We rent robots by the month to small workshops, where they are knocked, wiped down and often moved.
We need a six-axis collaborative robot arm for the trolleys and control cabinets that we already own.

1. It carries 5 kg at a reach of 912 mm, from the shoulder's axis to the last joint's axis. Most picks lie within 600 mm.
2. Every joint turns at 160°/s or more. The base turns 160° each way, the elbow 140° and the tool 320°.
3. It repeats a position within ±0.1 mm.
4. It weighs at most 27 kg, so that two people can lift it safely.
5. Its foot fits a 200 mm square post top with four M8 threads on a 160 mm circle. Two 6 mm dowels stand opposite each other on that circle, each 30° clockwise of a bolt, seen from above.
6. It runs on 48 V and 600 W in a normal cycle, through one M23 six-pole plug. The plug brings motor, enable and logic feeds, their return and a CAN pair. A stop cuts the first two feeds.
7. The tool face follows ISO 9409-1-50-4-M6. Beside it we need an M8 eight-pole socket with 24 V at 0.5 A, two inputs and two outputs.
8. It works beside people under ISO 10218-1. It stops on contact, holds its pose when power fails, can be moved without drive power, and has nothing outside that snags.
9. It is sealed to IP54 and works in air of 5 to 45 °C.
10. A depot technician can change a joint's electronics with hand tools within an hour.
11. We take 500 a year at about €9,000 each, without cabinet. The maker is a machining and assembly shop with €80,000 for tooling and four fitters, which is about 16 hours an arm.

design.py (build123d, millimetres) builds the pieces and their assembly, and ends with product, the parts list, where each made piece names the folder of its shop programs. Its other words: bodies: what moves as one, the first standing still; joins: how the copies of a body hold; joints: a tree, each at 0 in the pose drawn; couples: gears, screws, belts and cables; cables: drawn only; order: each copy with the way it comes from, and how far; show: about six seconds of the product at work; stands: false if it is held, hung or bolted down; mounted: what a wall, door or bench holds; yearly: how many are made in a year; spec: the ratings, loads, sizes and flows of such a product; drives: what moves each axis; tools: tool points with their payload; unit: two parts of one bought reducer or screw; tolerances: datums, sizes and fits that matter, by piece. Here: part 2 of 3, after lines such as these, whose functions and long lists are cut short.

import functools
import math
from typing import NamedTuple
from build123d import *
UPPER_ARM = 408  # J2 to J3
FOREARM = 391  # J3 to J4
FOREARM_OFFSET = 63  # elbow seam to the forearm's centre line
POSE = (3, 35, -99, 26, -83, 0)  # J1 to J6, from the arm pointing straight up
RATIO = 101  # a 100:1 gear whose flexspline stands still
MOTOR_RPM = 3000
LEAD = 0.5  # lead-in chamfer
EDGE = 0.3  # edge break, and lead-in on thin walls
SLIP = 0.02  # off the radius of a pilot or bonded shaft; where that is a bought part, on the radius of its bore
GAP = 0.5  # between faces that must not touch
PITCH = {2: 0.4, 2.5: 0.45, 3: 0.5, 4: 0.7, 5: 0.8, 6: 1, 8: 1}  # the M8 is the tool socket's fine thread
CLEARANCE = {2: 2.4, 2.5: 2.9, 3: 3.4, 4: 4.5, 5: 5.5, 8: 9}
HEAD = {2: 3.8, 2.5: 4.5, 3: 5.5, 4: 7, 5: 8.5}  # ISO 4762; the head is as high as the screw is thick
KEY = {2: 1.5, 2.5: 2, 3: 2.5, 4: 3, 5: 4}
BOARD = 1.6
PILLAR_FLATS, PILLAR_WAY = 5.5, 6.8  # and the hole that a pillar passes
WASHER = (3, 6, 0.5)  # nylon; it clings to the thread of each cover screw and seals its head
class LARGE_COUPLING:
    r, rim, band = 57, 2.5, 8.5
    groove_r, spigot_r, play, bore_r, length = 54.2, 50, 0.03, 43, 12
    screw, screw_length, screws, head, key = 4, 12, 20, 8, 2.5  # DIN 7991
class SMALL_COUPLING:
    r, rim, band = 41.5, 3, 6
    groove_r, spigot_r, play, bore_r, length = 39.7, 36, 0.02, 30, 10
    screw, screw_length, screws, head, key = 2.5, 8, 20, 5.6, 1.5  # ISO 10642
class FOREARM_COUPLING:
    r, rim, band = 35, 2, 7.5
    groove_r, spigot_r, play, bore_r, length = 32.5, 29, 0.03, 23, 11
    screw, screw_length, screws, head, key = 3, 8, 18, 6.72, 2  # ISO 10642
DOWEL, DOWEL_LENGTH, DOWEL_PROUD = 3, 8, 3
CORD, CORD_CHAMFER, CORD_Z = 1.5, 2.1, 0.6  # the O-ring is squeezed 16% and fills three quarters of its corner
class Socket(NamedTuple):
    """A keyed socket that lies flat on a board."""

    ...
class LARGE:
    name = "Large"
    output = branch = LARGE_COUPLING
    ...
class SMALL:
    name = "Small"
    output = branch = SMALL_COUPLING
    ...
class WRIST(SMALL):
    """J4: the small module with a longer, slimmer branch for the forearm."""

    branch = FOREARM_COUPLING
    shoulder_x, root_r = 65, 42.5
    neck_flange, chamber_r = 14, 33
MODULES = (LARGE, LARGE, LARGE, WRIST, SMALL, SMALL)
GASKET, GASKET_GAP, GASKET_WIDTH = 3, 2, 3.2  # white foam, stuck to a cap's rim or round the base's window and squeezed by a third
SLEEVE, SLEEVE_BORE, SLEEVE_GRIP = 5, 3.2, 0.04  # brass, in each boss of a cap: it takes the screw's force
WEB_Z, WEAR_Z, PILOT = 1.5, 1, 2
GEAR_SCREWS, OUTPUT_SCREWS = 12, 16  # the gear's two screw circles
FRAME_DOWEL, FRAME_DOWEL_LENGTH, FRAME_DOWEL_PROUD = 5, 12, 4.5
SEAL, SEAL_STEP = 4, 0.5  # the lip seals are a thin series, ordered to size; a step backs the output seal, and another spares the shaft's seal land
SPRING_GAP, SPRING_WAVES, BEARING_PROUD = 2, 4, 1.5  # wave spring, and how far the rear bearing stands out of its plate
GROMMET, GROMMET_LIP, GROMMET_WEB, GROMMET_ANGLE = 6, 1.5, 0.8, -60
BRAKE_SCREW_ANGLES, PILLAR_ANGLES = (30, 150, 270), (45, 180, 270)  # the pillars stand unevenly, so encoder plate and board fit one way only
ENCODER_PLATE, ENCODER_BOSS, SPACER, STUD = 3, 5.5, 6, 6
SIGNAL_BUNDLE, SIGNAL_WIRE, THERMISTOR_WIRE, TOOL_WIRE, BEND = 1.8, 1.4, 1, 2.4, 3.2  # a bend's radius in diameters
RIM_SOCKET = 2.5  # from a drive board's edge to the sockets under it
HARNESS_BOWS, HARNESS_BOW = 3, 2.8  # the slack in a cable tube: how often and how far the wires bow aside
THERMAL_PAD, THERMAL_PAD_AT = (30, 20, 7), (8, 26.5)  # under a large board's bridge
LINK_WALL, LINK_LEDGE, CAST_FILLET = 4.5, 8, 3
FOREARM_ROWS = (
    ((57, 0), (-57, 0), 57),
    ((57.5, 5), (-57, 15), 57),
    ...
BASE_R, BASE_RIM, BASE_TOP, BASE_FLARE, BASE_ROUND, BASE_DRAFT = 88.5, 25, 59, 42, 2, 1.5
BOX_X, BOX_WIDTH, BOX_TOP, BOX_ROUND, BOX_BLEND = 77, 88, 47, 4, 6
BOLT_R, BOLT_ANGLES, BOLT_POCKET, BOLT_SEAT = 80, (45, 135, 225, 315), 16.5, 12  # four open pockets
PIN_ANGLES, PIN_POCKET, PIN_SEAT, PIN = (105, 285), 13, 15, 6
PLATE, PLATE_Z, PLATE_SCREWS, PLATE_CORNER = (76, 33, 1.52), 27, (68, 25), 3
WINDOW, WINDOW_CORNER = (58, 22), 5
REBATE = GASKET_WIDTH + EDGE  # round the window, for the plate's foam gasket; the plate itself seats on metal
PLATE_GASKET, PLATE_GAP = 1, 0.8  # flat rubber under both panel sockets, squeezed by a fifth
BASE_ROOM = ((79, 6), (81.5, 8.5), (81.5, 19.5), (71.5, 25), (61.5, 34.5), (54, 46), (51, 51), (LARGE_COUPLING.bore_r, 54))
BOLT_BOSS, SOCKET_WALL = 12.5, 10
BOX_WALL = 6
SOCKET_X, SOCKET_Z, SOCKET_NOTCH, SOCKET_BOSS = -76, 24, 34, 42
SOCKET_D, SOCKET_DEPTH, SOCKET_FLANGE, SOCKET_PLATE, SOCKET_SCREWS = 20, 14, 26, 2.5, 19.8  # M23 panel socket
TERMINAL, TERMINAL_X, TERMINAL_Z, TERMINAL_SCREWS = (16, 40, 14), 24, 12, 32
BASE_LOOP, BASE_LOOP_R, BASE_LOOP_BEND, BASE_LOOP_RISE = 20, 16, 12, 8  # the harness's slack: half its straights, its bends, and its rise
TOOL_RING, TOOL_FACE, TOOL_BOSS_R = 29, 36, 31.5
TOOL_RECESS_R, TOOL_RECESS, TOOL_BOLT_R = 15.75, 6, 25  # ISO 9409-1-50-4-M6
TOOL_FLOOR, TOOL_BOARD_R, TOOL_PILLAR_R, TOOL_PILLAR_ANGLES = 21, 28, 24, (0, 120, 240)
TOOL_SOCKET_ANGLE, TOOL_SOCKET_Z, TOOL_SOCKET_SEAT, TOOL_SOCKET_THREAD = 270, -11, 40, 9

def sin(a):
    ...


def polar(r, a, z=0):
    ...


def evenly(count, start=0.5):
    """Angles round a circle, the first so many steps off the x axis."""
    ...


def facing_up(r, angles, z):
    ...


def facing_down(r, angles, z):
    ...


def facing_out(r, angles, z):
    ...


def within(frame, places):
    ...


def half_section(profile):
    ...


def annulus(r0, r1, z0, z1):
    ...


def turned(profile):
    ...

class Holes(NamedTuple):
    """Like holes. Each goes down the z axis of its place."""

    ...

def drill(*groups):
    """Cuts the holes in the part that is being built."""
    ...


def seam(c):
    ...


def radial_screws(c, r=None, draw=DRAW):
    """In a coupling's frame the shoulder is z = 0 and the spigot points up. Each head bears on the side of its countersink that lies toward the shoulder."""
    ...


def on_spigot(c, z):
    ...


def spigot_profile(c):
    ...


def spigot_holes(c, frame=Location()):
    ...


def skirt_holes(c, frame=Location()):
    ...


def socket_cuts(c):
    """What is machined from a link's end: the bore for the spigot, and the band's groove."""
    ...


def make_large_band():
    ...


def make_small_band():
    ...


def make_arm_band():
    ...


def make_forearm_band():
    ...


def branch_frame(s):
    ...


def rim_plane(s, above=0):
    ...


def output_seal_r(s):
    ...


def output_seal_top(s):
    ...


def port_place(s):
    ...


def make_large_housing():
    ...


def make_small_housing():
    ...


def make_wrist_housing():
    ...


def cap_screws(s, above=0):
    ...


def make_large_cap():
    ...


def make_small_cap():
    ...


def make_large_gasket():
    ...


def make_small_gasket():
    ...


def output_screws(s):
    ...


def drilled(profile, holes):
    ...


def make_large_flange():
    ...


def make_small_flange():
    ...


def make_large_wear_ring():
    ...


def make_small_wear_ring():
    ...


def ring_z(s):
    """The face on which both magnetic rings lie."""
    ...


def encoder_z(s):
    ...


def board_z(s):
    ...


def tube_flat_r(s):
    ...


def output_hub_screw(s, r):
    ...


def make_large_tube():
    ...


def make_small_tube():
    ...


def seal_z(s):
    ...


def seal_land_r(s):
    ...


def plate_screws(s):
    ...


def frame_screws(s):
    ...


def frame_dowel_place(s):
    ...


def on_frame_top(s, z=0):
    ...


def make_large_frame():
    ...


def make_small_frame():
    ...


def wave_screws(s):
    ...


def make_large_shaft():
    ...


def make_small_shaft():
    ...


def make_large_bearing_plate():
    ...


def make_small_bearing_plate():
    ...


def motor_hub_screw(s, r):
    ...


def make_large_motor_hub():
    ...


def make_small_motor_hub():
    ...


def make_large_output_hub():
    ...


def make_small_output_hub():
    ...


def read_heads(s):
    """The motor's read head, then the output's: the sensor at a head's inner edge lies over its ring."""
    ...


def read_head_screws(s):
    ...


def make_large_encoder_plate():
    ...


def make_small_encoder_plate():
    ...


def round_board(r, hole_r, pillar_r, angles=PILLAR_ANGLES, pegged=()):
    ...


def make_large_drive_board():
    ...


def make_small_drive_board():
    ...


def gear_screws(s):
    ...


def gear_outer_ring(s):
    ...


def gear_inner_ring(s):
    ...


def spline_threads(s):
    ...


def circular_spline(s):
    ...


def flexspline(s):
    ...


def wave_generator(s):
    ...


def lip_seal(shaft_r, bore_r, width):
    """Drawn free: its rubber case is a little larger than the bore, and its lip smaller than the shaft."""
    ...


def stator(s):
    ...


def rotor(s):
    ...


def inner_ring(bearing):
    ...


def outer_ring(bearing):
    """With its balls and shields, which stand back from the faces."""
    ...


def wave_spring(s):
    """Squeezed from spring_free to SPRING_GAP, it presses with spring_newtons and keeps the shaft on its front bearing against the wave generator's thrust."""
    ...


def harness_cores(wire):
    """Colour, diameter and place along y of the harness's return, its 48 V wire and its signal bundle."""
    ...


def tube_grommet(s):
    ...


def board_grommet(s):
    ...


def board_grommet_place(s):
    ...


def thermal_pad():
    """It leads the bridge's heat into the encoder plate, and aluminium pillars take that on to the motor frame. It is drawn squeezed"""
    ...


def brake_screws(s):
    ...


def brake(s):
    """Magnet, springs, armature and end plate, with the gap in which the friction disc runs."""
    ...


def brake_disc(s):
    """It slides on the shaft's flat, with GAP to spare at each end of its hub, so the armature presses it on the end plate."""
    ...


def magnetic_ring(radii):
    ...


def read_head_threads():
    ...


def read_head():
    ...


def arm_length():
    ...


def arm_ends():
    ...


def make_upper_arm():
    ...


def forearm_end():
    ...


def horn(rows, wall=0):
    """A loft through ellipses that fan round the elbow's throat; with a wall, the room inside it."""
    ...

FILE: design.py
def forearm_room(beyond=0):
    """The cored room, with its two mouths, which may run on beyond the ends."""
    elbow, wrist = LARGE_COUPLING, FOREARM_COUPLING
    flange = ((elbow.r + 1, LINK_LEDGE - 1), (-elbow.r + 1, LINK_LEDGE + 1), elbow.r)
    x = FOREARM - WRIST.shoulder_x - wrist.length - GAP - LINK_LEDGE
    ledge = ((x, FOREARM_OFFSET - 31.5), (x, FOREARM_OFFSET + 31.5), 31.5)
    with BuildPart() as part:
        add(horn([flange, *FOREARM_ROWS[2:-2], ledge], LINK_WALL))
        revolve(half_section(annulus(0, elbow.bore_r, -LINK_LEDGE - 4, elbow.length + beyond)), Axis.Z)
        with Locations(forearm_end()):
            add(turned(annulus(0, wrist.bore_r, -beyond, wrist.length + LINK_LEDGE + 4)))
    return part.part


def forearm_holes():
    return [*spigot_holes(LARGE_COUPLING), *skirt_holes(FOREARM_COUPLING, forearm_end())]


def make_forearm():
    with BuildPart() as part:
        add(horn(FOREARM_ROWS))
        add(forearm_room(1), mode=Mode.SUBTRACT)
        revolve(half_section(spigot_profile(LARGE_COUPLING)), Axis.Z)
        with Locations(forearm_end()):
            add(socket_cuts(FOREARM_COUPLING), mode=Mode.SUBTRACT)
        drill(*forearm_holes())
    return part.part


# ================================================================ base
def plate_frame():
    return Location(Plane((BOX_X, 0, PLATE_Z), x_dir=(0, 1, 0), z_dir=(1, 0, 0)))


def socket_frame():
    return Location(Plane((SOCKET_X, 0, SOCKET_Z), x_dir=(0, -1, 0), z_dir=(-1, 0, 0)))


def four_corners(width, height, z=0):
    return [Pos(i * width / 2, j * height / 2, z) for i, j in ((1, 1), (-1, 1), (-1, -1), (1, -1))]


def round_window(margin):
    """Width, height and corner radius of an outline that runs round the window."""
    return WINDOW[0] + 2 * margin, WINDOW[1] + 2 * margin, WINDOW_CORNER + margin


def terminal_screws(z):
    return [Pos(TERMINAL_X, way * TERMINAL_SCREWS / 2, z) for way in (1, -1)]


def base_boss(width, top, x):
    """The box in front, or the socket's boss behind."""
    with BuildPart() as part:
        with BuildSketch(Plane.YZ) as sketch:
            Trapezoid(width, top, 90 - BASE_DRAFT, align=(Align.CENTER, Align.MIN))
            fillet(sketch.vertices().group_by(Axis.Y)[-1], BOX_ROUND)
        extrude(amount=x)
    return part.part


def base_body():
    """The flared foot with the box blended into it, before the box is faced."""
    rim = (BASE_R - BASE_RIM * sin(BASE_DRAFT), BASE_RIM)
    with BuildPart() as part:
        with BuildSketch(Plane.XZ.rotated((0, 0, 180))) as sketch:
            with BuildLine():
                Polyline((LARGE_COUPLING.r, BASE_TOP), (0, BASE_TOP), (0, 0), (BASE_R, 0), rim)
                RadiusArc(rim, (LARGE_COUPLING.r, BASE_TOP), BASE_FLARE)
            make_face()
            fillet(sketch.vertices().sort_by(Axis.X)[-2], BASE_ROUND)
        revolve(axis=Axis.Z)
        add(base_boss(BOX_WIDTH, BOX_TOP, BASE_R + 10))
        fillet(part.edges(Select.NEW).filter_by(lambda edge: edge.center().Z > 1), BOX_BLEND)
    return part.part


def base_room(top, pad_top=TERMINAL_Z):
    """The cored room: it leaves bosses round the bolts and behind the socket, and a pad for the terminal block."""
    floor = BASE_ROOM[0][1]
    with BuildPart() as part:
        revolve(half_section([(0, floor), *BASE_ROOM, (LARGE_COUPLING.bore_r, top), (0, top)]), Axis.Z)
        with BuildSketch(Plane.XY.offset(floor)):
            RectangleRounded(BOX_X, BOX_WIDTH - 2 * BOX_WALL - 2, BOX_ROUND, align=(Align.MIN, Align.CENTER))
        extrude(amount=BOX_TOP - BOX_WALL - floor + 1)
        split(bisect_by=Plane.YZ.offset(BOX_X - BOX_WALL), keep=Keep.BOTTOM)
        with BuildSketch():
            with Locations(*facing_up(BOLT_R, BOLT_ANGLES + PIN_ANGLES, 0)):
                Circle(BOLT_BOSS)
            with Locations((SOCKET_X, 0)):
                RectangleRounded(2 * SOCKET_WALL, SOCKET_NOTCH + 2 * BOX_WALL, BOX_ROUND)
        extrude(amount=BOX_TOP, mode=Mode.SUBTRACT)
        with BuildSketch():
            with Locations((TERMINAL_X, 0)):
                RectangleRounded(*TERMINAL[:2], BOX_ROUND)
        extrude(amount=pad_top, mode=Mode.SUBTRACT)
    return part.part


def base_holes():
    return [
        Holes("table bolts", facing_up(BOLT_R, BOLT_ANGLES, BOLT_SEAT), CLEARANCE[8], BOLT_SEAT, through=True),
        Holes("table dowels", facing_up(BOLT_R, PIN_ANGLES, PIN_SEAT), PIN, PIN_SEAT, "ream", True),
        Holes("terminal block screws", terminal_screws(TERMINAL_Z), 3, 7, "tap"),
        Holes("plate screws", within(plate_frame(), four_corners(*PLATE_SCREWS)), 3, BOX_WALL + 1, "tap", True),
        Holes("socket", [socket_frame()], SOCKET_D, 22, through=True),
        Holes("socket screws", within(socket_frame(), four_corners(SOCKET_SCREWS, SOCKET_SCREWS)), 2.5, 6.5, "tap"),
        *spigot_holes(LARGE_COUPLING, Pos(0, 0, BASE_TOP)),
    ]


def make_base():
    with BuildPart() as part:
        add(base_body())
        add(base_boss(SOCKET_NOTCH, SOCKET_BOSS, SOCKET_X))
        split(bisect_by=Plane.YZ.offset(BOX_X), keep=Keep.BOTTOM)
        add(base_room(BASE_TOP), mode=Mode.SUBTRACT)
        with Locations((0, 0, BASE_TOP)):
            add(turned(spigot_profile(LARGE_COUPLING)))
        for angles, width, seat in ((BOLT_ANGLES, BOLT_POCKET, BOLT_SEAT), (PIN_ANGLES, PIN_POCKET, PIN_SEAT)):
            with BuildSketch(Plane.XY.offset(seat)):
                with Locations(*[Rot(0, 0, a) * Pos(BOLT_R + width / 2, 0) for a in angles]):
                    SlotCenterToCenter(width, width)
            extrude(amount=BOX_TOP, mode=Mode.SUBTRACT)
        with BuildSketch(Plane(plate_frame())):
            RectangleRounded(*WINDOW, WINDOW_CORNER)
        extrude(amount=-BOX_WALL - 1, mode=Mode.SUBTRACT)
        with BuildSketch(Plane(plate_frame())):
            RectangleRounded(*round_window(REBATE))
        extrude(amount=-GASKET_GAP, mode=Mode.SUBTRACT)
        with BuildSketch(Plane(socket_frame())):
            Rectangle(SOCKET_NOTCH, 2 * BASE_TOP)
        extrude(amount=BASE_R, mode=Mode.SUBTRACT)
        drill(*base_holes())
    return part.part


def make_connector_plate():
    with BuildPart() as part:
        with BuildSketch():
            RectangleRounded(*PLATE[:2], PLATE_CORNER)
            with Locations(*four_corners(*PLATE_SCREWS)):
                Circle(CLEARANCE[3] / 2, mode=Mode.SUBTRACT)
        extrude(amount=PLATE[2])
    return part.part


def make_plate_gasket():
    with BuildPart() as part:
        with BuildSketch():
            RectangleRounded(*round_window(GASKET_WIDTH))
            RectangleRounded(*WINDOW, WINDOW_CORNER, mode=Mode.SUBTRACT)
        extrude(amount=GASKET)
    return part.part


def squeezed():
    """From a seat to the flat gasket that lies on it, drawn free."""
    return Pos(0, 0, (PLATE_GAP - PLATE_GASKET) / 2)


def socket_flange(thickness):
    with BuildPart() as part:
        with BuildSketch():
            RectangleRounded(SOCKET_FLANGE, SOCKET_FLANGE, 3)
            Circle(SOCKET_D / 2 - 0.2, mode=Mode.SUBTRACT)
            with Locations(*four_corners(SOCKET_SCREWS, SOCKET_SCREWS)):
                Circle(1.35, mode=Mode.SUBTRACT)
        extrude(amount=thickness)
    return part.part


def base_socket():
    with BuildPart() as part:
        revolve(half_section([(0, -SOCKET_DEPTH), (SOCKET_D / 2 - 0.2, -SOCKET_DEPTH), (SOCKET_D / 2 - 0.2, 0), (11, 0), (11, 11.5, LEAD), (9.5, 11.5), (9.5, 5), (0, 5)]), Axis.Z)
        add(socket_flange(SOCKET_PLATE))
        with BuildSketch(Plane.XY.offset(5)):
            with PolarLocations(5.5, 6):
                Circle(1)
        extrude(amount=5)
    return part.part


def terminal_block():
    with BuildPart() as part:
        Box(*TERMINAL, align=(Align.CENTER, Align.CENTER, Align.MIN))
        drill(Holes("screws", within(Pos(-TERMINAL_X, 0), terminal_screws(TERMINAL[2])), CLEARANCE[3], TERMINAL[2]))
    return part.part


# ================================================================ tool flange
def tool_profile():
    c = SMALL_COUPLING
    return [
        (0, -TOOL_FACE + TOOL_RECESS), (TOOL_RECESS_R, -TOOL_FACE + TOOL_RECESS), (TOOL_RECESS_R, -TOOL_FACE, LEAD), (TOOL_BOSS_R - SLIP, -TOOL_FACE, LEAD),
        (TOOL_BOSS_R - SLIP, -TOOL_RING), (c.r, -TOOL_RING, LEAD), (c.r, 0, EDGE), *spigot_profile(c)[1:], (c.bore_r, -TOOL_FLOOR), (0, -TOOL_FLOOR),
    ]


def tool_socket_place(above=0):
    return facing_out(TOOL_SOCKET_SEAT + above, [TOOL_SOCKET_ANGLE], TOOL_SOCKET_Z)


def tool_holes():
    c = SMALL_COUPLING
    return [
        Holes("tool screws", facing_down(TOOL_BOLT_R, evenly(4), -TOOL_FACE), 6, 8, "tap"),
        Holes("tool pin", facing_down(TOOL_BOLT_R, [90], -TOOL_FACE), 6, 7, "ream"),
        Holes("board spacers", facing_up(TOOL_PILLAR_R, TOOL_PILLAR_ANGLES, -TOOL_FLOOR), 3, 7, "tap"),
        Holes("socket seat", tool_socket_place(), 14, 0, "flat", start=c.r - TOOL_SOCKET_SEAT + 0.1),
        Holes("socket", tool_socket_place(), 8, TOOL_SOCKET_SEAT - c.bore_r + 0.5, "tap", True),
        *spigot_holes(c),
    ]


def make_tool_flange():
    return drilled(tool_profile(), tool_holes())


def make_tool_board():
    return round_board(TOOL_BOARD_R, 0, TOOL_PILLAR_R, TOOL_PILLAR_ANGLES)


def tool_socket_gasket():
    return turned(annulus(4, 5.5, 0, PLATE_GASKET))


def tool_socket():
    with BuildPart() as part:
        revolve(half_section([(0, -TOOL_SOCKET_THREAD), (4, -TOOL_SOCKET_THREAD, LEAD), (4, 0), (4, 6, EDGE), (3.1, 6), (3.1, 3), (0, 3)]), Axis.Z)
        with BuildSketch():
            RegularPolygon(5.5, 6, major_radius=False)
        extrude(amount=3)
    return part.part


# ================================================================ standard parts
def screw(d, length, head=None, height=None):
    """Socket cap screw; the head bears on z = 0."""
    head, height = head or HEAD[d], height or d
    with BuildPart() as part:
        revolve(half_section([(0, -length), (d / 2, -length, 0.12 * d), (d / 2, 0), (head / 2, 0), (head / 2, height, 0.1 * d), (0, height)]), Axis.Z)
        with BuildSketch(Plane.XY.offset(height)):
            RegularPolygon(KEY[d] / 2, 6, major_radius=False)
        extrude(amount=-0.55 * height, mode=Mode.SUBTRACT)
    return part.part


def pan_screw(length):
    """M3 pan head screw with a cross recess."""
    with BuildPart() as part:
        revolve(half_section([(0, -length), (1.5, -length, 0.36), (1.5, 0), (2.8, 0), (2.8, 1.1), (1.6, 2.4), (0, 2.4)]), Axis.Z)
        with BuildSketch(Plane.XY.offset(2.4)):
            Rectangle(3, 0.6)
            Rectangle(0.6, 3)
        extrude(amount=-1.4, mode=Mode.SUBTRACT)
    return part.part


def set_screw(d, length):
    with BuildPart() as part:
        revolve(half_section([(0, -length), (d / 2, -length, 0.12 * d), (d / 2, 0), (0, 0)]), Axis.Z)
        with BuildSketch():
            RegularPolygon(d / 4, 6, major_radius=False)
        extrude(amount=-0.39 * length, mode=Mode.SUBTRACT)
    return part.part


def sunk_screw(c):
    """Countersunk socket screw of a coupling; its face is z = 0."""
    d, head = c.screw, c.head
    with BuildPart() as part:
        revolve(half_section([(0, -c.screw_length), (d / 2, -c.screw_length, 0.1 * d), (d / 2, (d - head) / 2), (head / 2, 0), (0, 0)]), Axis.Z)
        with BuildSketch():
            RegularPolygon(c.key / 2, 6, major_radius=False)
        extrude(amount=-0.44 * d, mode=Mode.SUBTRACT)
    return part.part


def dowel(d=DOWEL, length=DOWEL_LENGTH):
    return turned([(0, 0), (d / 2, 0, 0.1 * d), (d / 2, length, 0.1 * d), (0, length)])


def dowel_place(c):
    return on_spigot(c, DOWEL_PROUD - DOWEL_LENGTH)


def o_ring(c):
    with BuildPart() as part:
        Torus(c.spigot_r + CORD / 2, CORD / 2)
    return part.part


def washer():
    return turned(annulus(WASHER[0] / 2, WASHER[1] / 2, 0, WASHER[2]))


def cap_sleeve(s):
    return turned(annulus(SLEEVE_BORE / 2, SLEEVE / 2, s.pillar_top - s.cap_seat_z, 0))


def pillar_bore(length):
    return min(length - 2, 8)


def pillar(length):
    """M3 hexagon standoff, a stud below and a thread above."""
    with BuildPart() as part:
        with BuildSketch():
            RegularPolygon(PILLAR_FLATS / 2, 6, major_radius=False)
        extrude(amount=length)
        revolve(half_section([(0, -STUD), (1.5, -STUD, EDGE), (1.5, 0), (0, 0)]), Axis.Z)
        drill(Holes("thread", [Pos(0, 0, length)], 3, pillar_bore(length), "tap", True))
    return part.part


# ================================================================ where the joints stand
def skirt(s):
    """From an output flange to the coupling that it sits on."""
    return Pos(0, 0, -seam(s.output))


def turn(k):
    return Rot(0, 0, 180 + POSE[k])


BASE_AT = Rot(0, 0, -POSE[0])
OUT1 = BASE_AT * Pos(0, 0, BASE_TOP) * skirt(LARGE).inverse()
J1 = OUT1 * Rot(0, 0, POSE[0] - 90)
OUT2 = J1 * branch_frame(LARGE) * skirt(LARGE).inverse()
J2 = OUT2 * turn(1)
ARM_AT = J2 * branch_frame(LARGE) * Pos(0, 0, arm_length() / 2)
J3 = J2 * Pos(UPPER_ARM, 0, 0) * Rot(0, 0, 180)
OUT3 = J3 * turn(2)
FOREARM_AT = OUT3 * skirt(LARGE)
J4 = FOREARM_AT * forearm_end() * branch_frame(WRIST).inverse()
OUT4 = J4 * turn(3)
J5 = OUT4 * skirt(SMALL) * branch_frame(SMALL).inverse()
OUT5 = J5 * turn(4)
J6 = OUT5 * skirt(SMALL) * branch_frame(SMALL).inverse()
OUT6 = J6 * Rot(0, 0, POSE[5])
TOOL_AT = OUT6 * skirt(SMALL)
JOINTS, OUTPUTS = (J1, J2, J3, J4, J5, J6), (OUT1, OUT2, OUT3, OUT4, OUT5, OUT6)
BIG, BIG_OUT, LITTLE, LITTLE_OUT = JOINTS[:3], OUTPUTS[:3], JOINTS[3:], OUTPUTS[3:]
BIG_SEAMS, LITTLE_SEAMS = [out * skirt(LARGE) for out in BIG_OUT], [out * skirt(SMALL) for out in LITTLE_OUT]
ARM_SEAMS, FOREARM_SEAM = within(ARM_AT, arm_ends()), FOREARM_AT * forearm_end()
TWISTS = [-angle if k < 2 else angle for k, angle in enumerate(POSE)]  # of each output against its housing, from the middle of its travel
TUBE_GROMMETS = [joint * Rot(0, 0, GROMMET_ANGLE + twist) for joint, twist in zip(JOINTS, TWISTS)]  # in line with the board's grommet in the middle of the travel


def fit(frames, piece, places=(Location(),)):
    """A copy of the piece at each place in each frame."""
    return [frame * place * piece for frame in frames for place in places]


def up(z):
    return [Pos(0, 0, z)]


def cap_pillars(s):
    return facing_up(s.cap_screw_r, s.cap_screw_angles, s.flange_top)


def on_pillars(s, z):
    return facing_up(s.pillar_r, PILLAR_ANGLES, z)


def on_tool_pillars(z):
    return facing_up(TOOL_PILLAR_R, TOOL_PILLAR_ANGLES, z - TOOL_FLOOR)


if __name__ == "__main__":
    assembly = Compound(children=[
        BASE_AT * make_base(),  # Base-1
        BASE_AT * plate_frame() * Pos(0, 0, -GASKET) * make_plate_gasket(),  # Plate gasket-1
        BASE_AT * plate_frame() * make_connector_plate(),  # Connector plate-1
        *fit([BASE_AT * plate_frame()], washer(), four_corners(*PLATE_SCREWS, PLATE[2])),  # Connector plate washer
        *fit([BASE_AT * plate_frame()], pan_screw(8), four_corners(*PLATE_SCREWS, PLATE[2] + WASHER[2])),  # Connector plate screw
        BASE_AT * socket_frame() * squeezed() * socket_flange(PLATE_GASKET),  # Base socket gasket-1
        BASE_AT * socket_frame() * Pos(0, 0, PLATE_GAP) * base_socket(),  # Base socket-1
        *fit([BASE_AT * socket_frame()], screw(2.5, 8), four_corners(SOCKET_SCREWS, SOCKET_SCREWS, PLATE_GAP + SOCKET_PLATE)),  # Socket screw
        BASE_AT * Pos(TERMINAL_X, 0, TERMINAL_Z) * terminal_block(),  # Terminal block-1
        *fit([BASE_AT], screw(3, 20), terminal_screws(TERMINAL_Z + TERMINAL[2])),  # Terminal screw
        ARM_AT * make_upper_arm(),  # Upper arm-1
        *fit(ARM_SEAMS, make_arm_band()),  # Arm band
        *fit(ARM_SEAMS, sunk_screw(LARGE_COUPLING), radial_screws(LARGE_COUPLING)),  # Arm screw
        *fit(ARM_SEAMS, dowel(), dowel_place(LARGE_COUPLING)),  # Arm dowel
        *fit(ARM_SEAMS, o_ring(LARGE_COUPLING), up(CORD_Z)),  # Arm O-ring
        FOREARM_AT * make_forearm(),  # Forearm-1
        FOREARM_SEAM * make_forearm_band(),  # Forearm band-1
        *fit([FOREARM_SEAM], sunk_screw(FOREARM_COUPLING), radial_screws(FOREARM_COUPLING)),  # Forearm screw
        *fit([FOREARM_SEAM], dowel(), dowel_place(FOREARM_COUPLING)),  # Forearm dowel
        *fit([FOREARM_SEAM], o_ring(FOREARM_COUPLING), up(CORD_Z)),  # Forearm O-ring
        *fit(BIG, make_large_housing()),  # Large housing
        *fit(BIG, set_screw(3, 4), [port_place(LARGE) * Pos(0, 0, -0.6)]),  # Port screw
        *fit(BIG, make_large_cap()),  # Large cap
        *fit(BIG, make_large_gasket(), [Location(rim_plane(LARGE, GASKET_GAP - GASKET))]),  # Large gasket
        *fit(BIG, cap_sleeve(LARGE), cap_screws(LARGE)),  # Large cap sleeve
        *fit(BIG, washer(), cap_screws(LARGE)),  # Large cap washer
        *fit(BIG, screw(3, LARGE.cap_screw_length), cap_screws(LARGE, WASHER[2])),  # Large cap screw
        *fit(BIG, pillar(LARGE.pillar_top - LARGE.flange_top), cap_pillars(LARGE)),  # Large cap pillar
        *fit(BIG_OUT, make_large_flange()),  # Large flange
        *fit(BIG_OUT, make_large_wear_ring()),  # Large wear ring
        *fit(BIG_OUT, make_large_tube()),  # Large tube
        *fit(TUBE_GROMMETS[:3], tube_grommet(LARGE), up(WEB_Z)),  # Large grommet
        *fit(BIG_OUT, screw(LARGE.gear_screw, LARGE.output_screw_length), output_screws(LARGE)),  # Large output screw
        *fit(BIG_SEAMS, make_large_band()),  # Large band
        *fit(BIG_SEAMS, sunk_screw(LARGE.output), radial_screws(LARGE.output)),  # Large seam screw
        *fit(BIG_SEAMS, dowel(), dowel_place(LARGE.output)),  # Large dowel
        *fit(BIG_SEAMS, o_ring(LARGE.output), up(CORD_Z)),  # Large O-ring
        *fit(BIG, gear_outer_ring(LARGE)),  # Large roller bearing outer ring
        *fit(BIG_OUT, gear_inner_ring(LARGE)),  # Large roller bearing inner ring
        *fit(BIG_OUT, circular_spline(LARGE)),  # Large circular spline
        *fit(BIG, flexspline(LARGE)),  # Large flexspline
        *fit(BIG, wave_generator(LARGE)),  # Large wave generator
        *fit(BIG, screw(LARGE.gear_screw, LARGE.gear_screw_length), gear_screws(LARGE)),  # Large gear screw
        *fit(BIG, screw(LARGE.wave_screw, LARGE.wave_screw_length), wave_screws(LARGE)),  # Large wave screw
        *fit(BIG, lip_seal(LARGE.tube_r, LARGE.wave_seal_r, LARGE.wave_seal), up(LARGE.web_top + 1)),  # Large tube seal
        *fit(BIG, lip_seal(seal_land_r(LARGE), LARGE.seal_r, SEAL), up(seal_z(LARGE))),  # Large shaft seal
        *fit(BIG, lip_seal(LARGE.land_r, output_seal_r(LARGE), SEAL), up(output_seal_top(LARGE) - SEAL)),  # Large output seal
        *fit(BIG, make_large_frame()),  # Large frame
        *fit(BIG, screw(LARGE.frame_screw, LARGE.frame_screw_length), frame_screws(LARGE)),  # Large frame screw
        *fit(BIG, dowel(FRAME_DOWEL, FRAME_DOWEL_LENGTH), frame_dowel_place(LARGE)),  # Large frame dowel
        *fit(BIG, stator(LARGE)),  # Large stator
        *fit(BIG, rotor(LARGE)),  # Large rotor
        *fit(BIG, make_large_shaft()),  # Large shaft
        *fit(BIG, inner_ring(LARGE.front_bearing), up(LARGE.front_z)),  # Large front bearing inner ring
        *fit(BIG, outer_ring(LARGE.front_bearing), up(LARGE.front_z)),  # Large front bearing outer ring
        *fit(BIG, inner_ring(LARGE.rear_bearing), up(LARGE.rear_z)),  # Large rear bearing inner ring
        *fit(BIG, outer_ring(LARGE.rear_bearing), up(LARGE.rear_z)),  # Large rear bearing outer ring
        *fit(BIG, wave_spring(LARGE), up(LARGE.rear_z + LARGE.rear_bearing[2])),  # Large wave spring
        *fit(BIG, make_large_bearing_plate()),  # Large bearing plate
        *fit(BIG, screw(LARGE.plate_screw, LARGE.plate_screw_length), plate_screws(LARGE)),  # Large plate screw
        *fit(BIG, dowel(), on_frame_top(LARGE, DOWEL_PROUD - DOWEL_LENGTH)),  # Large plate dowel
        *fit(BIG, brake(LARGE)),  # Large brake
        *fit(BIG, brake_disc(LARGE)),  # Large brake disc
        *fit(BIG, screw(LARGE.plate_screw, LARGE.brake_screw_length), brake_screws(LARGE)),  # Large brake screw
        *fit(BIG, make_large_motor_hub()),  # Large motor hub
        *fit(BIG, magnetic_ring(LARGE.motor_ring), up(ring_z(LARGE))),  # Large motor ring
        *fit(BIG, set_screw(3, 6), motor_hub_screw(LARGE, LARGE.flat_r + 6)),  # Large motor hub screw
        *fit(BIG_OUT, make_large_output_hub()),  # Large output hub
        *fit(BIG_OUT, magnetic_ring(LARGE.output_ring), up(ring_z(LARGE))),  # Large output ring
        *fit(BIG_OUT, set_screw(2, 3), output_hub_screw(LARGE, tube_flat_r(LARGE) + 3)),  # Large output hub screw
        *fit(BIG, pillar(encoder_z(LARGE) - LARGE.plate_top), on_pillars(LARGE, LARGE.plate_top)),  # Large encoder pillar
        *fit(BIG, make_large_encoder_plate()),  # Large encoder plate
        *fit(BIG, inner_ring(LARGE.tube_bearing), up(encoder_z(LARGE) + GAP)),  # Large tube bearing inner ring
        *fit(BIG, outer_ring(LARGE.tube_bearing), up(encoder_z(LARGE) + GAP)),  # Large tube bearing outer ring
        *fit(BIG, read_head(), read_heads(LARGE)),  # Large read head
        *fit(BIG, screw(2, 6), read_head_screws(LARGE)),  # Large read head screw
        *fit(BIG, pillar(SPACER), on_pillars(LARGE, board_z(LARGE) - SPACER)),  # Large spacer
        *fit(BIG, thermal_pad(), [Pos(*THERMAL_PAD_AT, board_z(LARGE))]),  # Large thermal pad
        *fit(BIG, make_large_drive_board(), up(board_z(LARGE))),  # Large drive board
        *fit(BIG, screw(3, 5), on_pillars(LARGE, board_z(LARGE) + BOARD)),  # Large board screw
        *fit(BIG, board_grommet(LARGE), [board_grommet_place(LARGE)]),  # Large board grommet
        J4 * make_wrist_housing(),  # Wrist housing-1
        *fit([J5, J6], make_small_housing()),  # Small housing
        *fit(LITTLE, make_small_cap()),  # Small cap
        *fit(LITTLE, make_small_gasket(), [Location(rim_plane(SMALL, GASKET_GAP - GASKET))]),  # Small gasket
        *fit(LITTLE, cap_sleeve(SMALL), cap_screws(SMALL)),  # Small cap sleeve
        *fit(LITTLE, washer(), cap_screws(SMALL)),  # Small cap washer
        *fit(LITTLE, screw(3, SMALL.cap_screw_length), cap_screws(SMALL, WASHER[2])),  # Small cap screw
        *fit(LITTLE, pillar(SMALL.pillar_top - SMALL.flange_top), cap_pillars(SMALL)),  # Small cap pillar
        *fit(LITTLE_OUT, make_small_flange()),  # Small flange
        *fit(LITTLE_OUT, make_small_wear_ring()),  # Small wear ring
        *fit(LITTLE_OUT, make_small_tube()),  # Small tube
        *fit(TUBE_GROMMETS[3:], tube_grommet(SMALL), up(WEB_Z)),  # Small grommet
        *fit(LITTLE_OUT, screw(SMALL.gear_screw, SMALL.output_screw_length), output_screws(SMALL)),  # Small output screw
        *fit(LITTLE_SEAMS, make_small_band()),  # Small band
        *fit(LITTLE_SEAMS, sunk_screw(SMALL.output), radial_screws(SMALL.output)),  # Small seam screw
        *fit(LITTLE_SEAMS, dowel(), dowel_place(SMALL.output)),  # Small dowel
        *fit(LITTLE_SEAMS, o_ring(SMALL.output), up(CORD_Z)),  # Small O-ring
        *fit(LITTLE, gear_outer_ring(SMALL)),  # Small roller bearing outer ring
        *fit(LITTLE_OUT, gear_inner_ring(SMALL)),  # Small roller bearing inner ring
        *fit(LITTLE_OUT, circular_spline(SMALL)),  # Small circular spline
        *fit(LITTLE, flexspline(SMALL)),  # Small flexspline
        *fit(LITTLE, wave_generator(SMALL)),  # Small wave generator
        *fit(LITTLE, screw(SMALL.gear_screw, SMALL.gear_screw_length), gear_screws(SMALL)),  # Small gear screw
        *fit(LITTLE, screw(SMALL.wave_screw, SMALL.wave_screw_length), wave_screws(SMALL)),  # Small wave screw
        *fit(LITTLE, lip_seal(SMALL.tube_r, SMALL.wave_seal_r, SMALL.wave_seal), up(SMALL.web_top + 1)),  # Small tube seal
        *fit(LITTLE, lip_seal(seal_land_r(SMALL), SMALL.seal_r, SEAL), up(seal_z(SMALL))),  # Small shaft seal
        *fit(LITTLE, lip_seal(SMALL.land_r, output_seal_r(SMALL), SEAL), up(output_seal_top(SMALL) - SEAL)),  # Small output seal
        *fit(LITTLE, make_small_frame()),  # Small frame
        *fit(LITTLE, screw(SMALL.frame_screw, SMALL.frame_screw_length), frame_screws(SMALL)),  # Small frame screw
        *fit(LITTLE, dowel(FRAME_DOWEL, FRAME_DOWEL_LENGTH), frame_dowel_place(SMALL)),  # Small frame dowel
        *fit(LITTLE, stator(SMALL)),  # Small stator
        *fit(LITTLE, rotor(SMALL)),  # Small rotor
        *fit(LITTLE, make_small_shaft()),  # Small shaft
        *fit(LITTLE, inner_ring(SMALL.front_bearing), up(SMALL.front_z)),  # Small front bearing inner ring
        *fit(LITTLE, outer_ring(SMALL.front_bearing), up(SMALL.front_z)),  # Small front bearing outer ring
        *fit(LITTLE, inner_ring(SMALL.rear_bearing), up(SMALL.rear_z)),  # Small rear bearing inner ring
        *fit(LITTLE, outer_ring(SMALL.rear_bearing), up(SMALL.rear_z)),  # Small rear bearing outer ring
        *fit(LITTLE, wave_spring(SMALL), up(SMALL.rear_z + SMALL.rear_bearing[2])),  # Small wave spring
        *fit(LITTLE, make_small_bearing_plate()),  # Small bearing plate
        *fit(LITTLE, screw(SMALL.plate_screw, SMALL.plate_screw_length), plate_screws(SMALL)),  # Small plate screw
        *fit(LITTLE, dowel(), on_frame_top(SMALL, DOWEL_PROUD - DOWEL_LENGTH)),  # Small plate dowel
        *fit(LITTLE, brake(SMALL)),  # Small brake
        *fit(LITTLE, brake_disc(SMALL)),  # Small brake disc
        *fit(LITTLE, screw(SMALL.plate_screw, SMALL.brake_screw_length), brake_screws(SMALL)),  # Small brake screw
        *fit(LITTLE, make_small_motor_hub()),  # Small motor hub
        *fit(LITTLE, magnetic_ring(SMALL.motor_ring), up(ring_z(SMALL))),  # Small motor ring
        *fit(LITTLE, set_screw(3, 6), motor_hub_screw(SMALL, SMALL.flat_r + 6)),  # Small motor hub screw
        *fit(LITTLE_OUT, make_small_output_hub()),  # Small output hub
        *fit(LITTLE_OUT, magnetic_ring(SMALL.output_ring), up(ring_z(SMALL))),  # Small output ring
        *fit(LITTLE_OUT, set_screw(2, 3), output_hub_screw(SMALL, tube_flat_r(SMALL) + 3)),  # Small output hub screw
        *fit(LITTLE, pillar(encoder_z(SMALL) - SMALL.plate_top), on_pillars(SMALL, SMALL.plate_top)),  # Small encoder pillar
        *fit(LITTLE, make_small_encoder_plate()),  # Small encoder plate
        *fit(LITTLE, inner_ring(SMALL.tube_bearing), up(encoder_z(SMALL) + GAP)),  # Small tube bearing inner ring
        *fit(LITTLE, outer_ring(SMALL.tube_bearing), up(encoder_z(SMALL) + GAP)),  # Small tube bearing outer ring
        *fit(LITTLE, read_head(), read_heads(SMALL)),  # Small read head
        *fit(LITTLE, screw(2, 6), read_head_screws(SMALL)),  # Small read head screw
        *fit(LITTLE, pillar(SPACER), on_pillars(SMALL, board_z(SMALL) - SPACER)),  # Small spacer
        *fit(LITTLE, make_small_drive_board(), up(board_z(SMALL))),  # Small drive board

        *fit(LITTLE, screw(3, 5), on_pillars(SMALL, board_z(SMALL) + BOARD)),  # Small board screw
        *fit(LITTLE, board_grommet(SMALL), [board_grommet_place(SMALL)]),  # Small board grommet
        TOOL_AT * make_tool_flange(),  # Tool flange-1
        *fit([TOOL_AT], pillar(SPACER), on_tool_pillars(0)),  # Tool spacer
        TOOL_AT * Pos(0, 0, SPACER - TOOL_FLOOR) * make_tool_board(),  # Tool board-1
        *fit([TOOL_AT], screw(3, 5), on_tool_pillars(SPACER + BOARD)),  # Tool board screw
        *fit([TOOL_AT], tool_socket_gasket(), [place * squeezed() for place in tool_socket_place()]),  # Tool socket gasket
        *fit([TOOL_AT], tool_socket(), tool_socket_place(PLATE_GAP)),  # Tool socket
    ])


# ================================================================ the product
BLUE, WHITE, BLACK = "#1a6fc9 paint", "#e4e4e4 plastic", "black rubber"
CAST, BAR = "aluminium A356", "aluminium 6061-T6"  # the castings come from the foundry in the T6 temper
DOWEL_PIN = {"bought": f"ISO2338 {DOWEL}x{DOWEL_LENGTH}"}
SEALING_WASHER = {"bought": "self-retaining nylon sealing washer {} x {} x {}".format(*WASHER), "material": "PA6", "finish": "white plastic", "grams": 0.01}
LINKS = ("base", "turret", "upper arm", "forearm", "wrist 1", "wrist 2", "tool")
HOUSINGS = ("Large housing-1", "Large housing-2", "Large housing-3", "Wrist housing-1", "Small housing-1", "Small housing-2")
SPIGOTS = ("Base-1", "Large housing-1", "Forearm-1", "Small housing-1", "Small housing-2", "Tool flange-1")  # what each output flange sits on
ON_OUTPUT = ("flange", "wear ring", "tube", "grommet", "output screw", "band", "seam screw", "dowel", "O-ring", "roller bearing inner ring", "circular spline", "output hub", "output ring", "output hub screw", "tube bearing inner ring")
ON_ROTOR = ("shaft", "rotor", "wave generator", "wave screw", "tube seal", "front bearing inner ring", "rear bearing inner ring", "brake disc", "motor hub", "motor ring", "motor hub screw")


def made(name, material, finish):
    return {name: {"folder": name.lower().replace(" ", "_"), "material": material, "finish": finish}}


def cap_screw(d, length):
    return {"bought": f"ISO4762 M{d}x{length}"}


def coupling_screw(c):
    size = f"M{c.screw}x{c.screw_length}"
    if c is not LARGE_COUPLING:
        return {"bought": f"ISO10642 {size}"}
    thread = {"male": True, "d": c.screw, "pitch": PITCH[c.screw], "from": [0, 0, (c.screw - c.head) / 2], "to": [0, 0, -c.screw_length]}
    return {"bought": f"countersunk socket screw DIN 7991 {size}, 10.9", "material": "bolt steel 23MnB4", "finish": "blackened steel", "grams": 1.3, "threads": [thread]}


def coupling_seal(c):
    return {"bought": f"ORING {2 * c.spigot_r}x{CORD}", "material": "rubber NBR"}


def threads(holes):
    return [{"male": False, "d": holes.d, "pitch": PITCH[holes.d], "from": place.position, "to": (place * Pos(0, 0, -holes.depth)).position} for place in holes.places]


def standoff(length):
    return {"bought": f"hexagon standoff M3 x {length:g}, male-female", "material": "free-cutting steel 11SMnPb30", "finish": "zinc steel", "grams": round(0.2 * length, 1),
            "threads": [{"male": True, "d": 3, "pitch": PITCH[3], "from": [0, 0, 0], "to": [0, 0, -STUD]}, *threads(Holes("", up(length), 3, pillar_bore(length)))]}


def module_pieces(s):
    gear = f"strain wave reducer, hat type, size {s.gear_size}, {RATIO - 1}:1, with crossed roller bearing"
    motor = f"frameless servo motor, {2 * s.stator_r} mm, 48 V {s.watts} W, {MOTOR_RPM} rpm, with 10k thermistor"
    brake_unit = f"spring-applied disc brake 48 V 8 W, {s.brake_torque} N m"
    unit = lambda name, grams, finish="steel", material="alloy steel 42CrMo4": {"bought": name, "material": material, "finish": finish, "grams": grams}
    pieces = {
        "cap screw": {**cap_screw(3, s.cap_screw_length), "finish": "stainless steel"},
        "cap washer": SEALING_WASHER,
        "cap sleeve": unit(f"knurled compression limiter {SLEEVE_BORE} x {SLEEVE} x {s.cap_seat_z - s.pillar_top:g}", 0.6, "brass", "brass C360"),
        "cap pillar": standoff(s.pillar_top - s.flange_top),
        "output screw": cap_screw(s.gear_screw, s.output_screw_length),
        "seam screw": coupling_screw(s.output),
        "dowel": DOWEL_PIN,
        "O-ring": coupling_seal(s.output),
        "grommet": unit(f"slit three-hole cable grommet for a bore of {2 * s.tube_bore_r}", round(s.tube_bore_r / 4), BLACK, "rubber NBR"),
        "board grommet": unit(f"slit three-hole cable grommet for a panel hole of {2 * s.tube_bore_r}", round(s.tube_bore_r / 6), BLACK, "rubber NBR"),
        "roller bearing outer ring": unit(gear, s.grams["outer"]),
        "roller bearing inner ring": unit(gear, s.grams["inner"]),
        "circular spline": {**unit(gear, s.grams["spline"]), "threads": threads(spline_threads(s))},
        "flexspline": unit(gear, s.grams["flex"]),
        "wave generator": unit(gear, s.grams["wave"], "blackened steel"),
        "gear screw": cap_screw(s.gear_screw, s.gear_screw_length),
        "frame screw": cap_screw(s.frame_screw, s.frame_screw_length),
        "frame dowel": {"bought": f"ISO2338 {FRAME_DOWEL}x{FRAME_DOWEL_LENGTH}"},
        "wave screw": cap_screw(s.wave_screw, s.wave_screw_length),
        "tube seal": unit(f"low-friction rotary shaft seal {2 * s.tube_r:g} x {2 * s.wave_seal_r:g} x {s.wave_seal}", 3, BLACK, "rubber NBR"),
        "shaft seal": unit(f"low-friction rotary shaft seal {2 * seal_land_r(s):g} x {2 * s.seal_r:g} x {SEAL}", 2, BLACK, "rubber NBR"),
        "output seal": unit(f"rotary shaft seal {2 * s.land_r} x {2 * output_seal_r(s):g} x {SEAL}", round(s.gear_r / 8), BLACK, "rubber NBR"),
        "stator": unit(motor, s.grams["stator"], "copper", "electrical steel M270-35A"),
        "rotor": unit(motor, s.grams["rotor"], "blackened steel"),
        "wave spring": {**unit(f"wave spring washer for a {s.rear_bearing[1]} mm bearing, {s.spring_free} free, {s.spring_newtons} N at {SPRING_GAP}", 1, material="spring steel"), "flexible": True},
        "plate screw": cap_screw(s.plate_screw, s.plate_screw_length),
        "plate dowel": DOWEL_PIN,
        "brake": unit(brake_unit, s.grams["brake"], "zinc steel"),
        "brake disc": unit(brake_unit, s.grams["disc"], "blackened steel"),
        "brake screw": cap_screw(s.plate_screw, s.brake_screw_length),
        "motor ring": unit(f"magnetic code ring {2 * s.motor_ring[1]} mm, 17 bit", 6, "blackened steel", "stainless steel 430"),
        "motor hub screw": {"bought": "ISO4026 M3x6"},
        "output ring": unit(f"magnetic code ring {2 * s.output_ring[1]} mm, 20 bit", 4, "blackened steel", "stainless steel 430"),
        "output hub screw": {"bought": "ISO4026 M2x3"},
        "encoder pillar": standoff(encoder_z(s) - s.plate_top),
        "read head": {**unit("absolute encoder read head 3.3 V, SPI, with non-volatile turn counter", 2, "dark green plastic", "PBT-GF30"), "threads": threads(read_head_threads())},
        "read head screw": cap_screw(2, 6),
        "spacer": standoff(SPACER),
        "board screw": cap_screw(3, 5),
    }
    if s is LARGE:
        steel = pieces["encoder pillar"]
        pieces["encoder pillar"] = steel | unit(f"aluminium {steel['bought']}", round(0.35 * steel["grams"], 1), "aluminium", BAR)
        pieces["thermal pad"] = unit("ultra-soft thermal pad {} x {} x {}, 5 W/m K, insulating, self-adhesive".format(*THERMAL_PAD), 13, "grey rubber", "silicone")
    for place in ("front", "rear", "tube"):
        name = "sealed deep groove ball bearing {} x {} x {}".format(*getattr(s, f"{place}_bearing"))
        pieces[f"{place} bearing inner ring"] = unit(name, round(0.35 * s.grams[place], 1), material="bearing steel 100Cr6")
        pieces[f"{place} bearing outer ring"] = unit(name, round(0.65 * s.grams[place], 1), material="bearing steel 100Cr6")
    pieces = {f"{s.name} {name}": piece for name, piece in pieces.items()}
    for name, material, finish in (
        ("housing", CAST, BLUE), ("cap", "PC-ABS", WHITE), ("gasket", "foam", WHITE), ("flange", "aluminium 7075-T6", "aluminium"), ("wear ring", "PTFE", "white plastic"),
        ("tube", "steel C45", "blackened steel"), ("band", "rubber NBR", BLACK), ("frame", BAR, "aluminium"), ("shaft", "alloy steel 42CrMo4", "blackened steel"), ("bearing plate", BAR, "aluminium"),
        ("motor hub", BAR, "aluminium"), ("output hub", BAR, "aluminium"), ("encoder plate", BAR, "aluminium"), ("drive board", "FR4", "green plastic"),
    ):
        pieces |= made(f"{s.name} {name}", material, finish)
    return pieces


def each(k, *names):
    """The copies of these pieces in joint k."""
    s, found = MODULES[k], []
    counts = {"output screw": OUTPUT_SCREWS, "gear screw": GEAR_SCREWS, "frame screw": len(s.frame_screw_angles), "seam screw": s.output.screws, "wave screw": 4, "plate screw": 4,
              "brake screw": 3, "encoder pillar": 3, "spacer": 3, "board screw": 3, "read head": 2, "read head screw": 4}
    counts |= dict.fromkeys(("cap screw", "cap washer", "cap sleeve", "cap pillar"), len(s.cap_screw_angles))
    for name in names:
        n = counts.get(name, 1)
        found += [HOUSINGS[k]] if name == "housing" else [f"{s.name} {name}-{k % 3 * n + i + 1}" for i in range(n)]
    return found


def numbered(name, count, first=1):
    return [f"{name}-{first + i}" for i in range(count)]


def way(frame, x=0, y=0, z=1):
    return (frame * Pos(x, y, z)).position - frame.position


def housing_link(k):
    """J1 and J2 stand on their output flanges and turn their own housings; the others turn their flanges."""
    return LINKS[k + 1 if k < 2 else k]


def output_link(k):
    return LINKS[k if k < 2 else k + 1]


def bodies():
    found = {link: [] for link in LINKS}
    for k, s in enumerate(MODULES):
        names = [name.removeprefix(s.name + " ") for name in module_pieces(s)]
        found[housing_link(k)] += each(k, *[name for name in names if name not in ON_OUTPUT + ON_ROTOR]) + ([f"Port screw-{k + 1}"] if s.port else [])
        found[output_link(k)] += each(k, *ON_OUTPUT)
        found[f"J{k + 1} rotor"] = each(k, *ON_ROTOR)
    found["upper arm"] += ["Upper arm-1", *numbered("Arm band", 2), *numbered("Arm dowel", 2), *numbered("Arm O-ring", 2), *numbered("Arm screw", 2 * LARGE_COUPLING.screws)]
    found["forearm"] += ["Forearm-1", "Forearm band-1", "Forearm dowel-1", "Forearm O-ring-1", *numbered("Forearm screw", FOREARM_COUPLING.screws)]
    found["tool"] += ["Tool flange-1", "Tool board-1", "Tool socket-1", "Tool socket gasket-1", *numbered("Tool spacer", 3), *numbered("Tool board screw", 3)]
    return found


def module_joins(k):
    pairs = (("stator", "frame", "glue"), ("rotor", "shaft", "glue"), ("motor ring", "motor hub", "glue"), ("output ring", "output hub", "glue"), ("tube", "flange", "glue"),
             ("grommet", "tube", "press"), ("output seal", "housing", "press"), ("shaft seal", "frame", "press"), ("tube seal", "wave generator", "press"),
             ("front bearing inner ring", "shaft", "press"), ("rear bearing inner ring", "shaft", "press"), ("front bearing outer ring", "frame", "glue"),
             ("tube bearing outer ring", "encoder plate", "glue"), ("frame dowel", "frame", "press"), ("plate dowel", "frame", "press"), ("board grommet", "drive board", "press"), ("gasket", "cap", "glue"))
    sleeves = [[sleeve, *each(k, "cap"), "press"] for sleeve in each(k, "cap sleeve")]
    pad = [[*each(k, "thermal pad", "encoder plate"), "glue"]] if MODULES[k] is LARGE else []
    return [[*each(k, a, b), how] for a, b, how in pairs] + sleeves + pad + [[*each(k, "dowel"), SPIGOTS[k], "press"]]


def put(copies, direction, travel):
    return {"put": copies, "from": direction, "travel": travel}


def one_by_one(copies, frame, places, travel=25):
    return [put([copy], way(frame * place), travel) for copy, place in zip(copies, places)]


def with_washers(screws, washers, direction):
    """Each cover screw gets its washer on the bench."""
    return [{"group": screw, "steps": [{"put": [screw]}, put([washer], -direction, 20)]} for screw, washer in zip(screws, washers)]


def module_order(k):
    """Builds joint k and its cap on the bench. The finished harness goes up the tube, plugs first, before the two grommets close round it."""
    s, frame, tag = MODULES[k], JOINTS[k], f"J{k + 1}"
    rear, front, far = way(frame), -way(frame), s.top[1] + 20
    behind = lambda *names: put(each(k, *names), rear, far)
    ahead = lambda *names: put(each(k, *names), front, far)
    group = lambda name, first, *steps: {"group": f"{tag} {name}", "steps": [{"put": each(k, first)}, *steps]}
    rings = lambda place: (f"{place} bearing inner ring", f"{place} bearing outer ring")
    return [
        group("motor shaft", "shaft", ahead(*rings("front")), behind("rotor")),
        group("motor encoder", "motor hub", behind("motor ring")),
        group("output encoder", "output hub", behind("output ring")),
        group("output", "flange", behind("tube"), behind("wear ring")),
        group("read heads", "encoder plate", ahead(*rings("tube")), ahead("read head"), behind("read head screw")),
        group(
            "drive", "frame", behind("frame dowel"), behind("plate dowel"), behind("shaft seal"), put([f"@{tag} motor shaft"], rear, far), behind("stator"), behind(*rings("rear")),
            behind("wave spring"), behind("bearing plate"), behind("plate screw"), behind("brake", "brake disc"), behind("brake screw"), put([f"@{tag} motor encoder"], rear, far),
            *one_by_one(each(k, "motor hub screw"), frame, motor_hub_screw(s, 0)),
            ahead("roller bearing outer ring", "roller bearing inner ring", "circular spline", "flexspline", "wave generator"), ahead("gear screw"), ahead("wave screw"), ahead("tube seal"),
        ),
        group(
            "module", "housing", put([f"@{tag} drive"], front, far), behind("frame screw"), ahead("output seal"), put([f"@{tag} output"], front, far), ahead("output screw"),
            put([f"@{tag} output encoder"], rear, far), *one_by_one(each(k, "output hub screw"), OUTPUTS[k], output_hub_screw(s, 0), 60),
            behind("encoder pillar"), put([f"@{tag} read heads"], rear, far), behind("spacer"), *([behind("thermal pad")] if s is LARGE else []),
            behind("drive board"), behind("board screw"), behind("board grommet"), ahead("grommet"), behind("cap pillar"),
            *(one_by_one([f"Port screw-{k + 1}"], frame, [port_place(s)]) if s.port else []),
        ),
        group("cap", "cap", ahead("cap sleeve"), ahead("gasket")),
        *with_washers(each(k, "cap screw"), each(k, "cap washer"), rear),
    ]


def order():
    """Screws and pillars go in with thread locker, which also seals the screws of the ports, the couplings and the connector plate. It would crack the caps, so their screws go in dry, at 0.3 N m."""
    seams = [*BIG_SEAMS, *LITTLE_SEAMS]
    axis = lambda k: way(JOINTS[k])
    pin = lambda k: put(each(k, "dowel", "O-ring"), axis(k), 20)
    tighten = lambda k: one_by_one(each(k, "seam screw"), seams[k], radial_screws(MODULES[k].output))
    arm_screws = lambda end: one_by_one(numbered("Arm screw", LARGE_COUPLING.screws, 1 + end * LARGE_COUPLING.screws), ARM_SEAMS[end], radial_screws(LARGE_COUPLING))
    pinned = lambda name, first, pin_step: {"group": name, "steps": [{"put": [first]}, pin_step]}
    plate, socket = way(BASE_AT * plate_frame()), way(BASE_AT * socket_frame())
    cover_screws = numbered("Connector plate screw", 4)
    return [
        *[step for k in range(6) for step in module_order(k)],
        *with_washers(cover_screws, numbered("Connector plate washer", 4), plate),
        pinned("J1 pinned", "@J1 module", pin(1)),
        pinned("J3 pinned", "@J3 module", put(["Arm dowel-2", "Arm O-ring-2"], way(ARM_SEAMS[1]), 20)),
        pinned("forearm pinned", "Forearm-1", pin(2)),
        pinned("J4 pinned", "@J4 module", put(["Forearm dowel-1", "Forearm O-ring-1"], way(FOREARM_SEAM), 20)),
        pinned("J5 pinned", "@J5 module", pin(3)),
        pinned("J6 pinned", "@J6 module", pin(4)),
        {"group": "shoulder", "steps": [
            {"put": ["@J2 module"]}, put(["Arm dowel-1", "Arm O-ring-1"], way(ARM_SEAMS[0]), 20), put(["Upper arm-1"], way(ARM_SEAMS[0]), 30), *arm_screws(0),
            put(["@J1 pinned"], -axis(1), 30), *tighten(1)]},
        {"group": "tool", "steps": [
            {"put": ["Tool flange-1"]}, pin(5), *one_by_one(["Tool socket gasket-1", "Tool socket-1"], TOOL_AT, 2 * tool_socket_place()),
            put(numbered("Tool spacer", 3), axis(5), 50), put(["Tool board-1"], axis(5), 50), put(numbered("Tool board screw", 3), axis(5), 50)]},
        {"put": ["Base-1"]}, pin(0), put(["Terminal block-1"], axis(0), 80), put(numbered("Terminal screw", 2), axis(0), 80),
        put(["Base socket gasket-1"], socket, 20), put(["Base socket-1"], socket, 40), put(numbered("Socket screw", 4), socket, 30),
        put(["@shoulder"], axis(0), 40), *tighten(0),
        put(["@J3 pinned"], -way(ARM_SEAMS[1]), 30), *arm_screws(1),
        put(["@forearm pinned"], -axis(2), 30), *tighten(2),
        put(["@J4 pinned"], -way(FOREARM_SEAM), 30), *one_by_one(numbered("Forearm screw", FOREARM_COUPLING.screws), FOREARM_SEAM, radial_screws(FOREARM_COUPLING)),
        put(["@J5 pinned"], -axis(3), 30), *tighten(3),
        put(["@J6 pinned"], -axis(4), 30), *tighten(4),
        put(["@tool"], -axis(5), 30), *tighten(5),
        # Each band is a closed ring: it waits on its link while the coupling is screwed up, and is then stretched into its groove
        {"put": [*numbered("Large band", 3), *numbered("Small band", 3), *numbered("Arm band", 2), "Forearm band-1"], "in_place": "opened"},
        *[put([f"@{name}"], axis(k), 90) for k in range(6) for name in (f"J{k + 1} cap", *each(k, "cap screw"))],
        put(["Plate gasket-1"], plate, 20), put(["Connector plate-1"], plate, 20), *[put([f"@{name}"], plate, 20) for name in cover_screws],
    ]


# ================================================================ cables
# A way is a list of (body, place). The cable passes each place along its z axis; wires that run side by side lie along its y axis.
def heading(r, z, lean, angle=0):
    """Lean 0 is up, 90 outward, 180 down and -90 inward."""
    return Rot(0, 0, angle) * Pos(r, 0, z) * Rot(0, lean, 0)


def level(x, y, z, angle):
    return Pos(x, y, z) * heading(0, 0, 90, angle)


def on(body, frame, places):
    return [(body, frame * place) for place in places]


def backward(path):
    return [(body, place * Rot(0, 180, 0)) for body, place in path[::-1]]


def beside(path, y):
    return [(body, place * Pos(0, y, 0)) for body, place in path]


def eased(start, end):
    """Two places, and between them the one where two arcs meet that join them smoothly."""
    a, b, chord = way(start), way(end), end.position - start.position
    spread, along = 2 * (1 - a.dot(b)), chord.dot(a + b)
    reach = chord.dot(chord) / (along + math.sqrt(along**2 + spread * chord.dot(chord)))
    middle = (start.position + end.position + (a - b) * reach) / 2
    return [start, Location(Plane(middle, z_dir=chord - (a + b) * reach)), end]


def rim_socket(s, angle, kind):
    """A socket under a drive board's edge."""
    mouth = polar(s.board_r - RIM_SOCKET, angle)
    return Socket(mouth.X, mouth.Y, angle, *kind, side=-1)


def contact(s, socket, pin):
    """A wire's place at the socket's mouth, pointing in. Pins count to the left from the middle, seen from behind the socket."""
    z = board_z(s) + BOARD / 2 + socket.side * (BOARD / 2 + socket.height)
    return level(socket.x, socket.y, z, socket.facing + 180) * Pos(0, -pin * socket.pitch, 0)


def over_the_edge(s, socket, wire, pin=0):
    """Up between the drive board and the wall, and round into a socket that faces outward."""
    mouth, bend = contact(s, socket, pin), BEND * wire
    flat = Vector(mouth.position.X, mouth.position.Y)
    along = flat.dot(way(mouth))
    back = along + math.sqrt(along**2 + s.riser_r**2 - flat.dot(flat))
    return [mouth * Pos(bend, 0, -back) * Rot(0, -90, 0), mouth * Pos(0, 0, bend - back), mouth]


def lead(k, wire, r, z, angle, y, socket, pin=0):
    """From motor, brake or read head out to the wall, and up to its socket."""
    s, bend = MODULES[k], BEND * wire
    rise = [heading(r, z, 90, angle), heading(s.riser_r - bend, z, 90, angle), heading(s.riser_r, z + bend, 0, angle)]
    return on(housing_link(k), JOINTS[k], [place * Pos(0, y, 0) for place in rise] + over_the_edge(s, socket, wire, pin))


def up_the_tube(k):
    """A grommet grips the wires at each end of the tube. Between them the wires lie in slack bows, which give the length that the joint's twist takes up."""
    s, foot = MODULES[k], WEB_Z + GROMMET
    free, shares = board_z(s) - GROMMET_LIP - foot, [(i + 0.5) / HARNESS_BOWS for i in range(HARNESS_BOWS)]
    below = [heading(0, z, 0) for z in (WEB_Z - GROMMET_LIP, foot)]
    bows = [Rot(0, 0, -share * TWISTS[k]) * Pos((-1) ** i * HARNESS_BOW, 0, foot + share * free) for i, share in enumerate(shares)]
    above = [board_grommet_place(s) * Pos(0, 0, z) for z in (-GROMMET_LIP, BOARD + GROMMET_LIP)]
    return on(output_link(k), TUBE_GROMMETS[k], below + bows[:1]) + on(housing_link(k), TUBE_GROMMETS[k], bows[1:]) + on(housing_link(k), JOINTS[k], above)


def from_the_tube(k):
    """The three ends over the board: the power wires loop round into their socket, and the signal bundle runs straight to its own."""
    s, ends = MODULES[k], []
    top = board_grommet_place(s) * Pos(0, 0, BOARD + GROMMET_LIP)
    for (_, wire, y), (socket, pin, angle) in zip(harness_cores(s.harness_wire), ((s.tube_power, -0.5, GROMMET_ANGLE), (s.tube_power, 0.5, GROMMET_ANGLE), (s.tube_signal, 0, s.tube_signal.facing))):
        mouth, bend = contact(s, socket, pin), BEND * wire
        crest = Pos((top * Pos(0, y, 0)).position) * heading(-bend, bend, -90, angle)
        ends.append(on(housing_link(k), JOINTS[k], [*eased(crest, mouth * Pos(0, 0, -socket.plug)), mouth]))
    return ends


def in_by_the_branch(k, wire):
    s, bend = MODULES[k], BEND * wire
    return on(housing_link(k), JOINTS[k], [heading(s.riser_r + bend, s.axis_z, -90), heading(s.riser_r, s.axis_z + bend, 0)])


def from_the_branch(k, wire):
    s = MODULES[k]
    sockets = ((s.branch_power, -0.5), (s.branch_power, 0.5), (s.branch_signal, 0))
    return [on(housing_link(k), JOINTS[k], over_the_edge(s, socket, d, pin)) for (_, d, _), (socket, pin) in zip(harness_cores(wire), sockets)]


def base_loop():
    """180 mm of slack: the plug goes into the terminal block while the shoulder hangs clear of the base."""
    x, r, bend, top = BASE_LOOP, BASE_LOOP_R, BASE_LOOP_BEND, TERMINAL_Z + TERMINAL[2]
    low, high = top + bend, top + bend + BASE_LOOP_RISE
    start = [heading(-TERMINAL_X, top, 0, 180), level(TERMINAL_X - bend, 0, low, 180)]
    back = [level(-x, 0, low, 180), level(-x - r, -r, low, 270), level(-x, -2 * r, low, 0)]
    forth = [level(x, -2 * r, high, 0), level(x + r, -r, high, 90), level(x, 0, high, 180), level(bend, 0, high, 180)]
    places = start + [place * Rot(0, 0, roll(OUT1, TUBE_GROMMETS[0])) for place in (*back, *forth, heading(0, high + bend, 0, 180))]
    return on("base", BASE_AT, [place * Rot(0, 0, 180) for place in places])
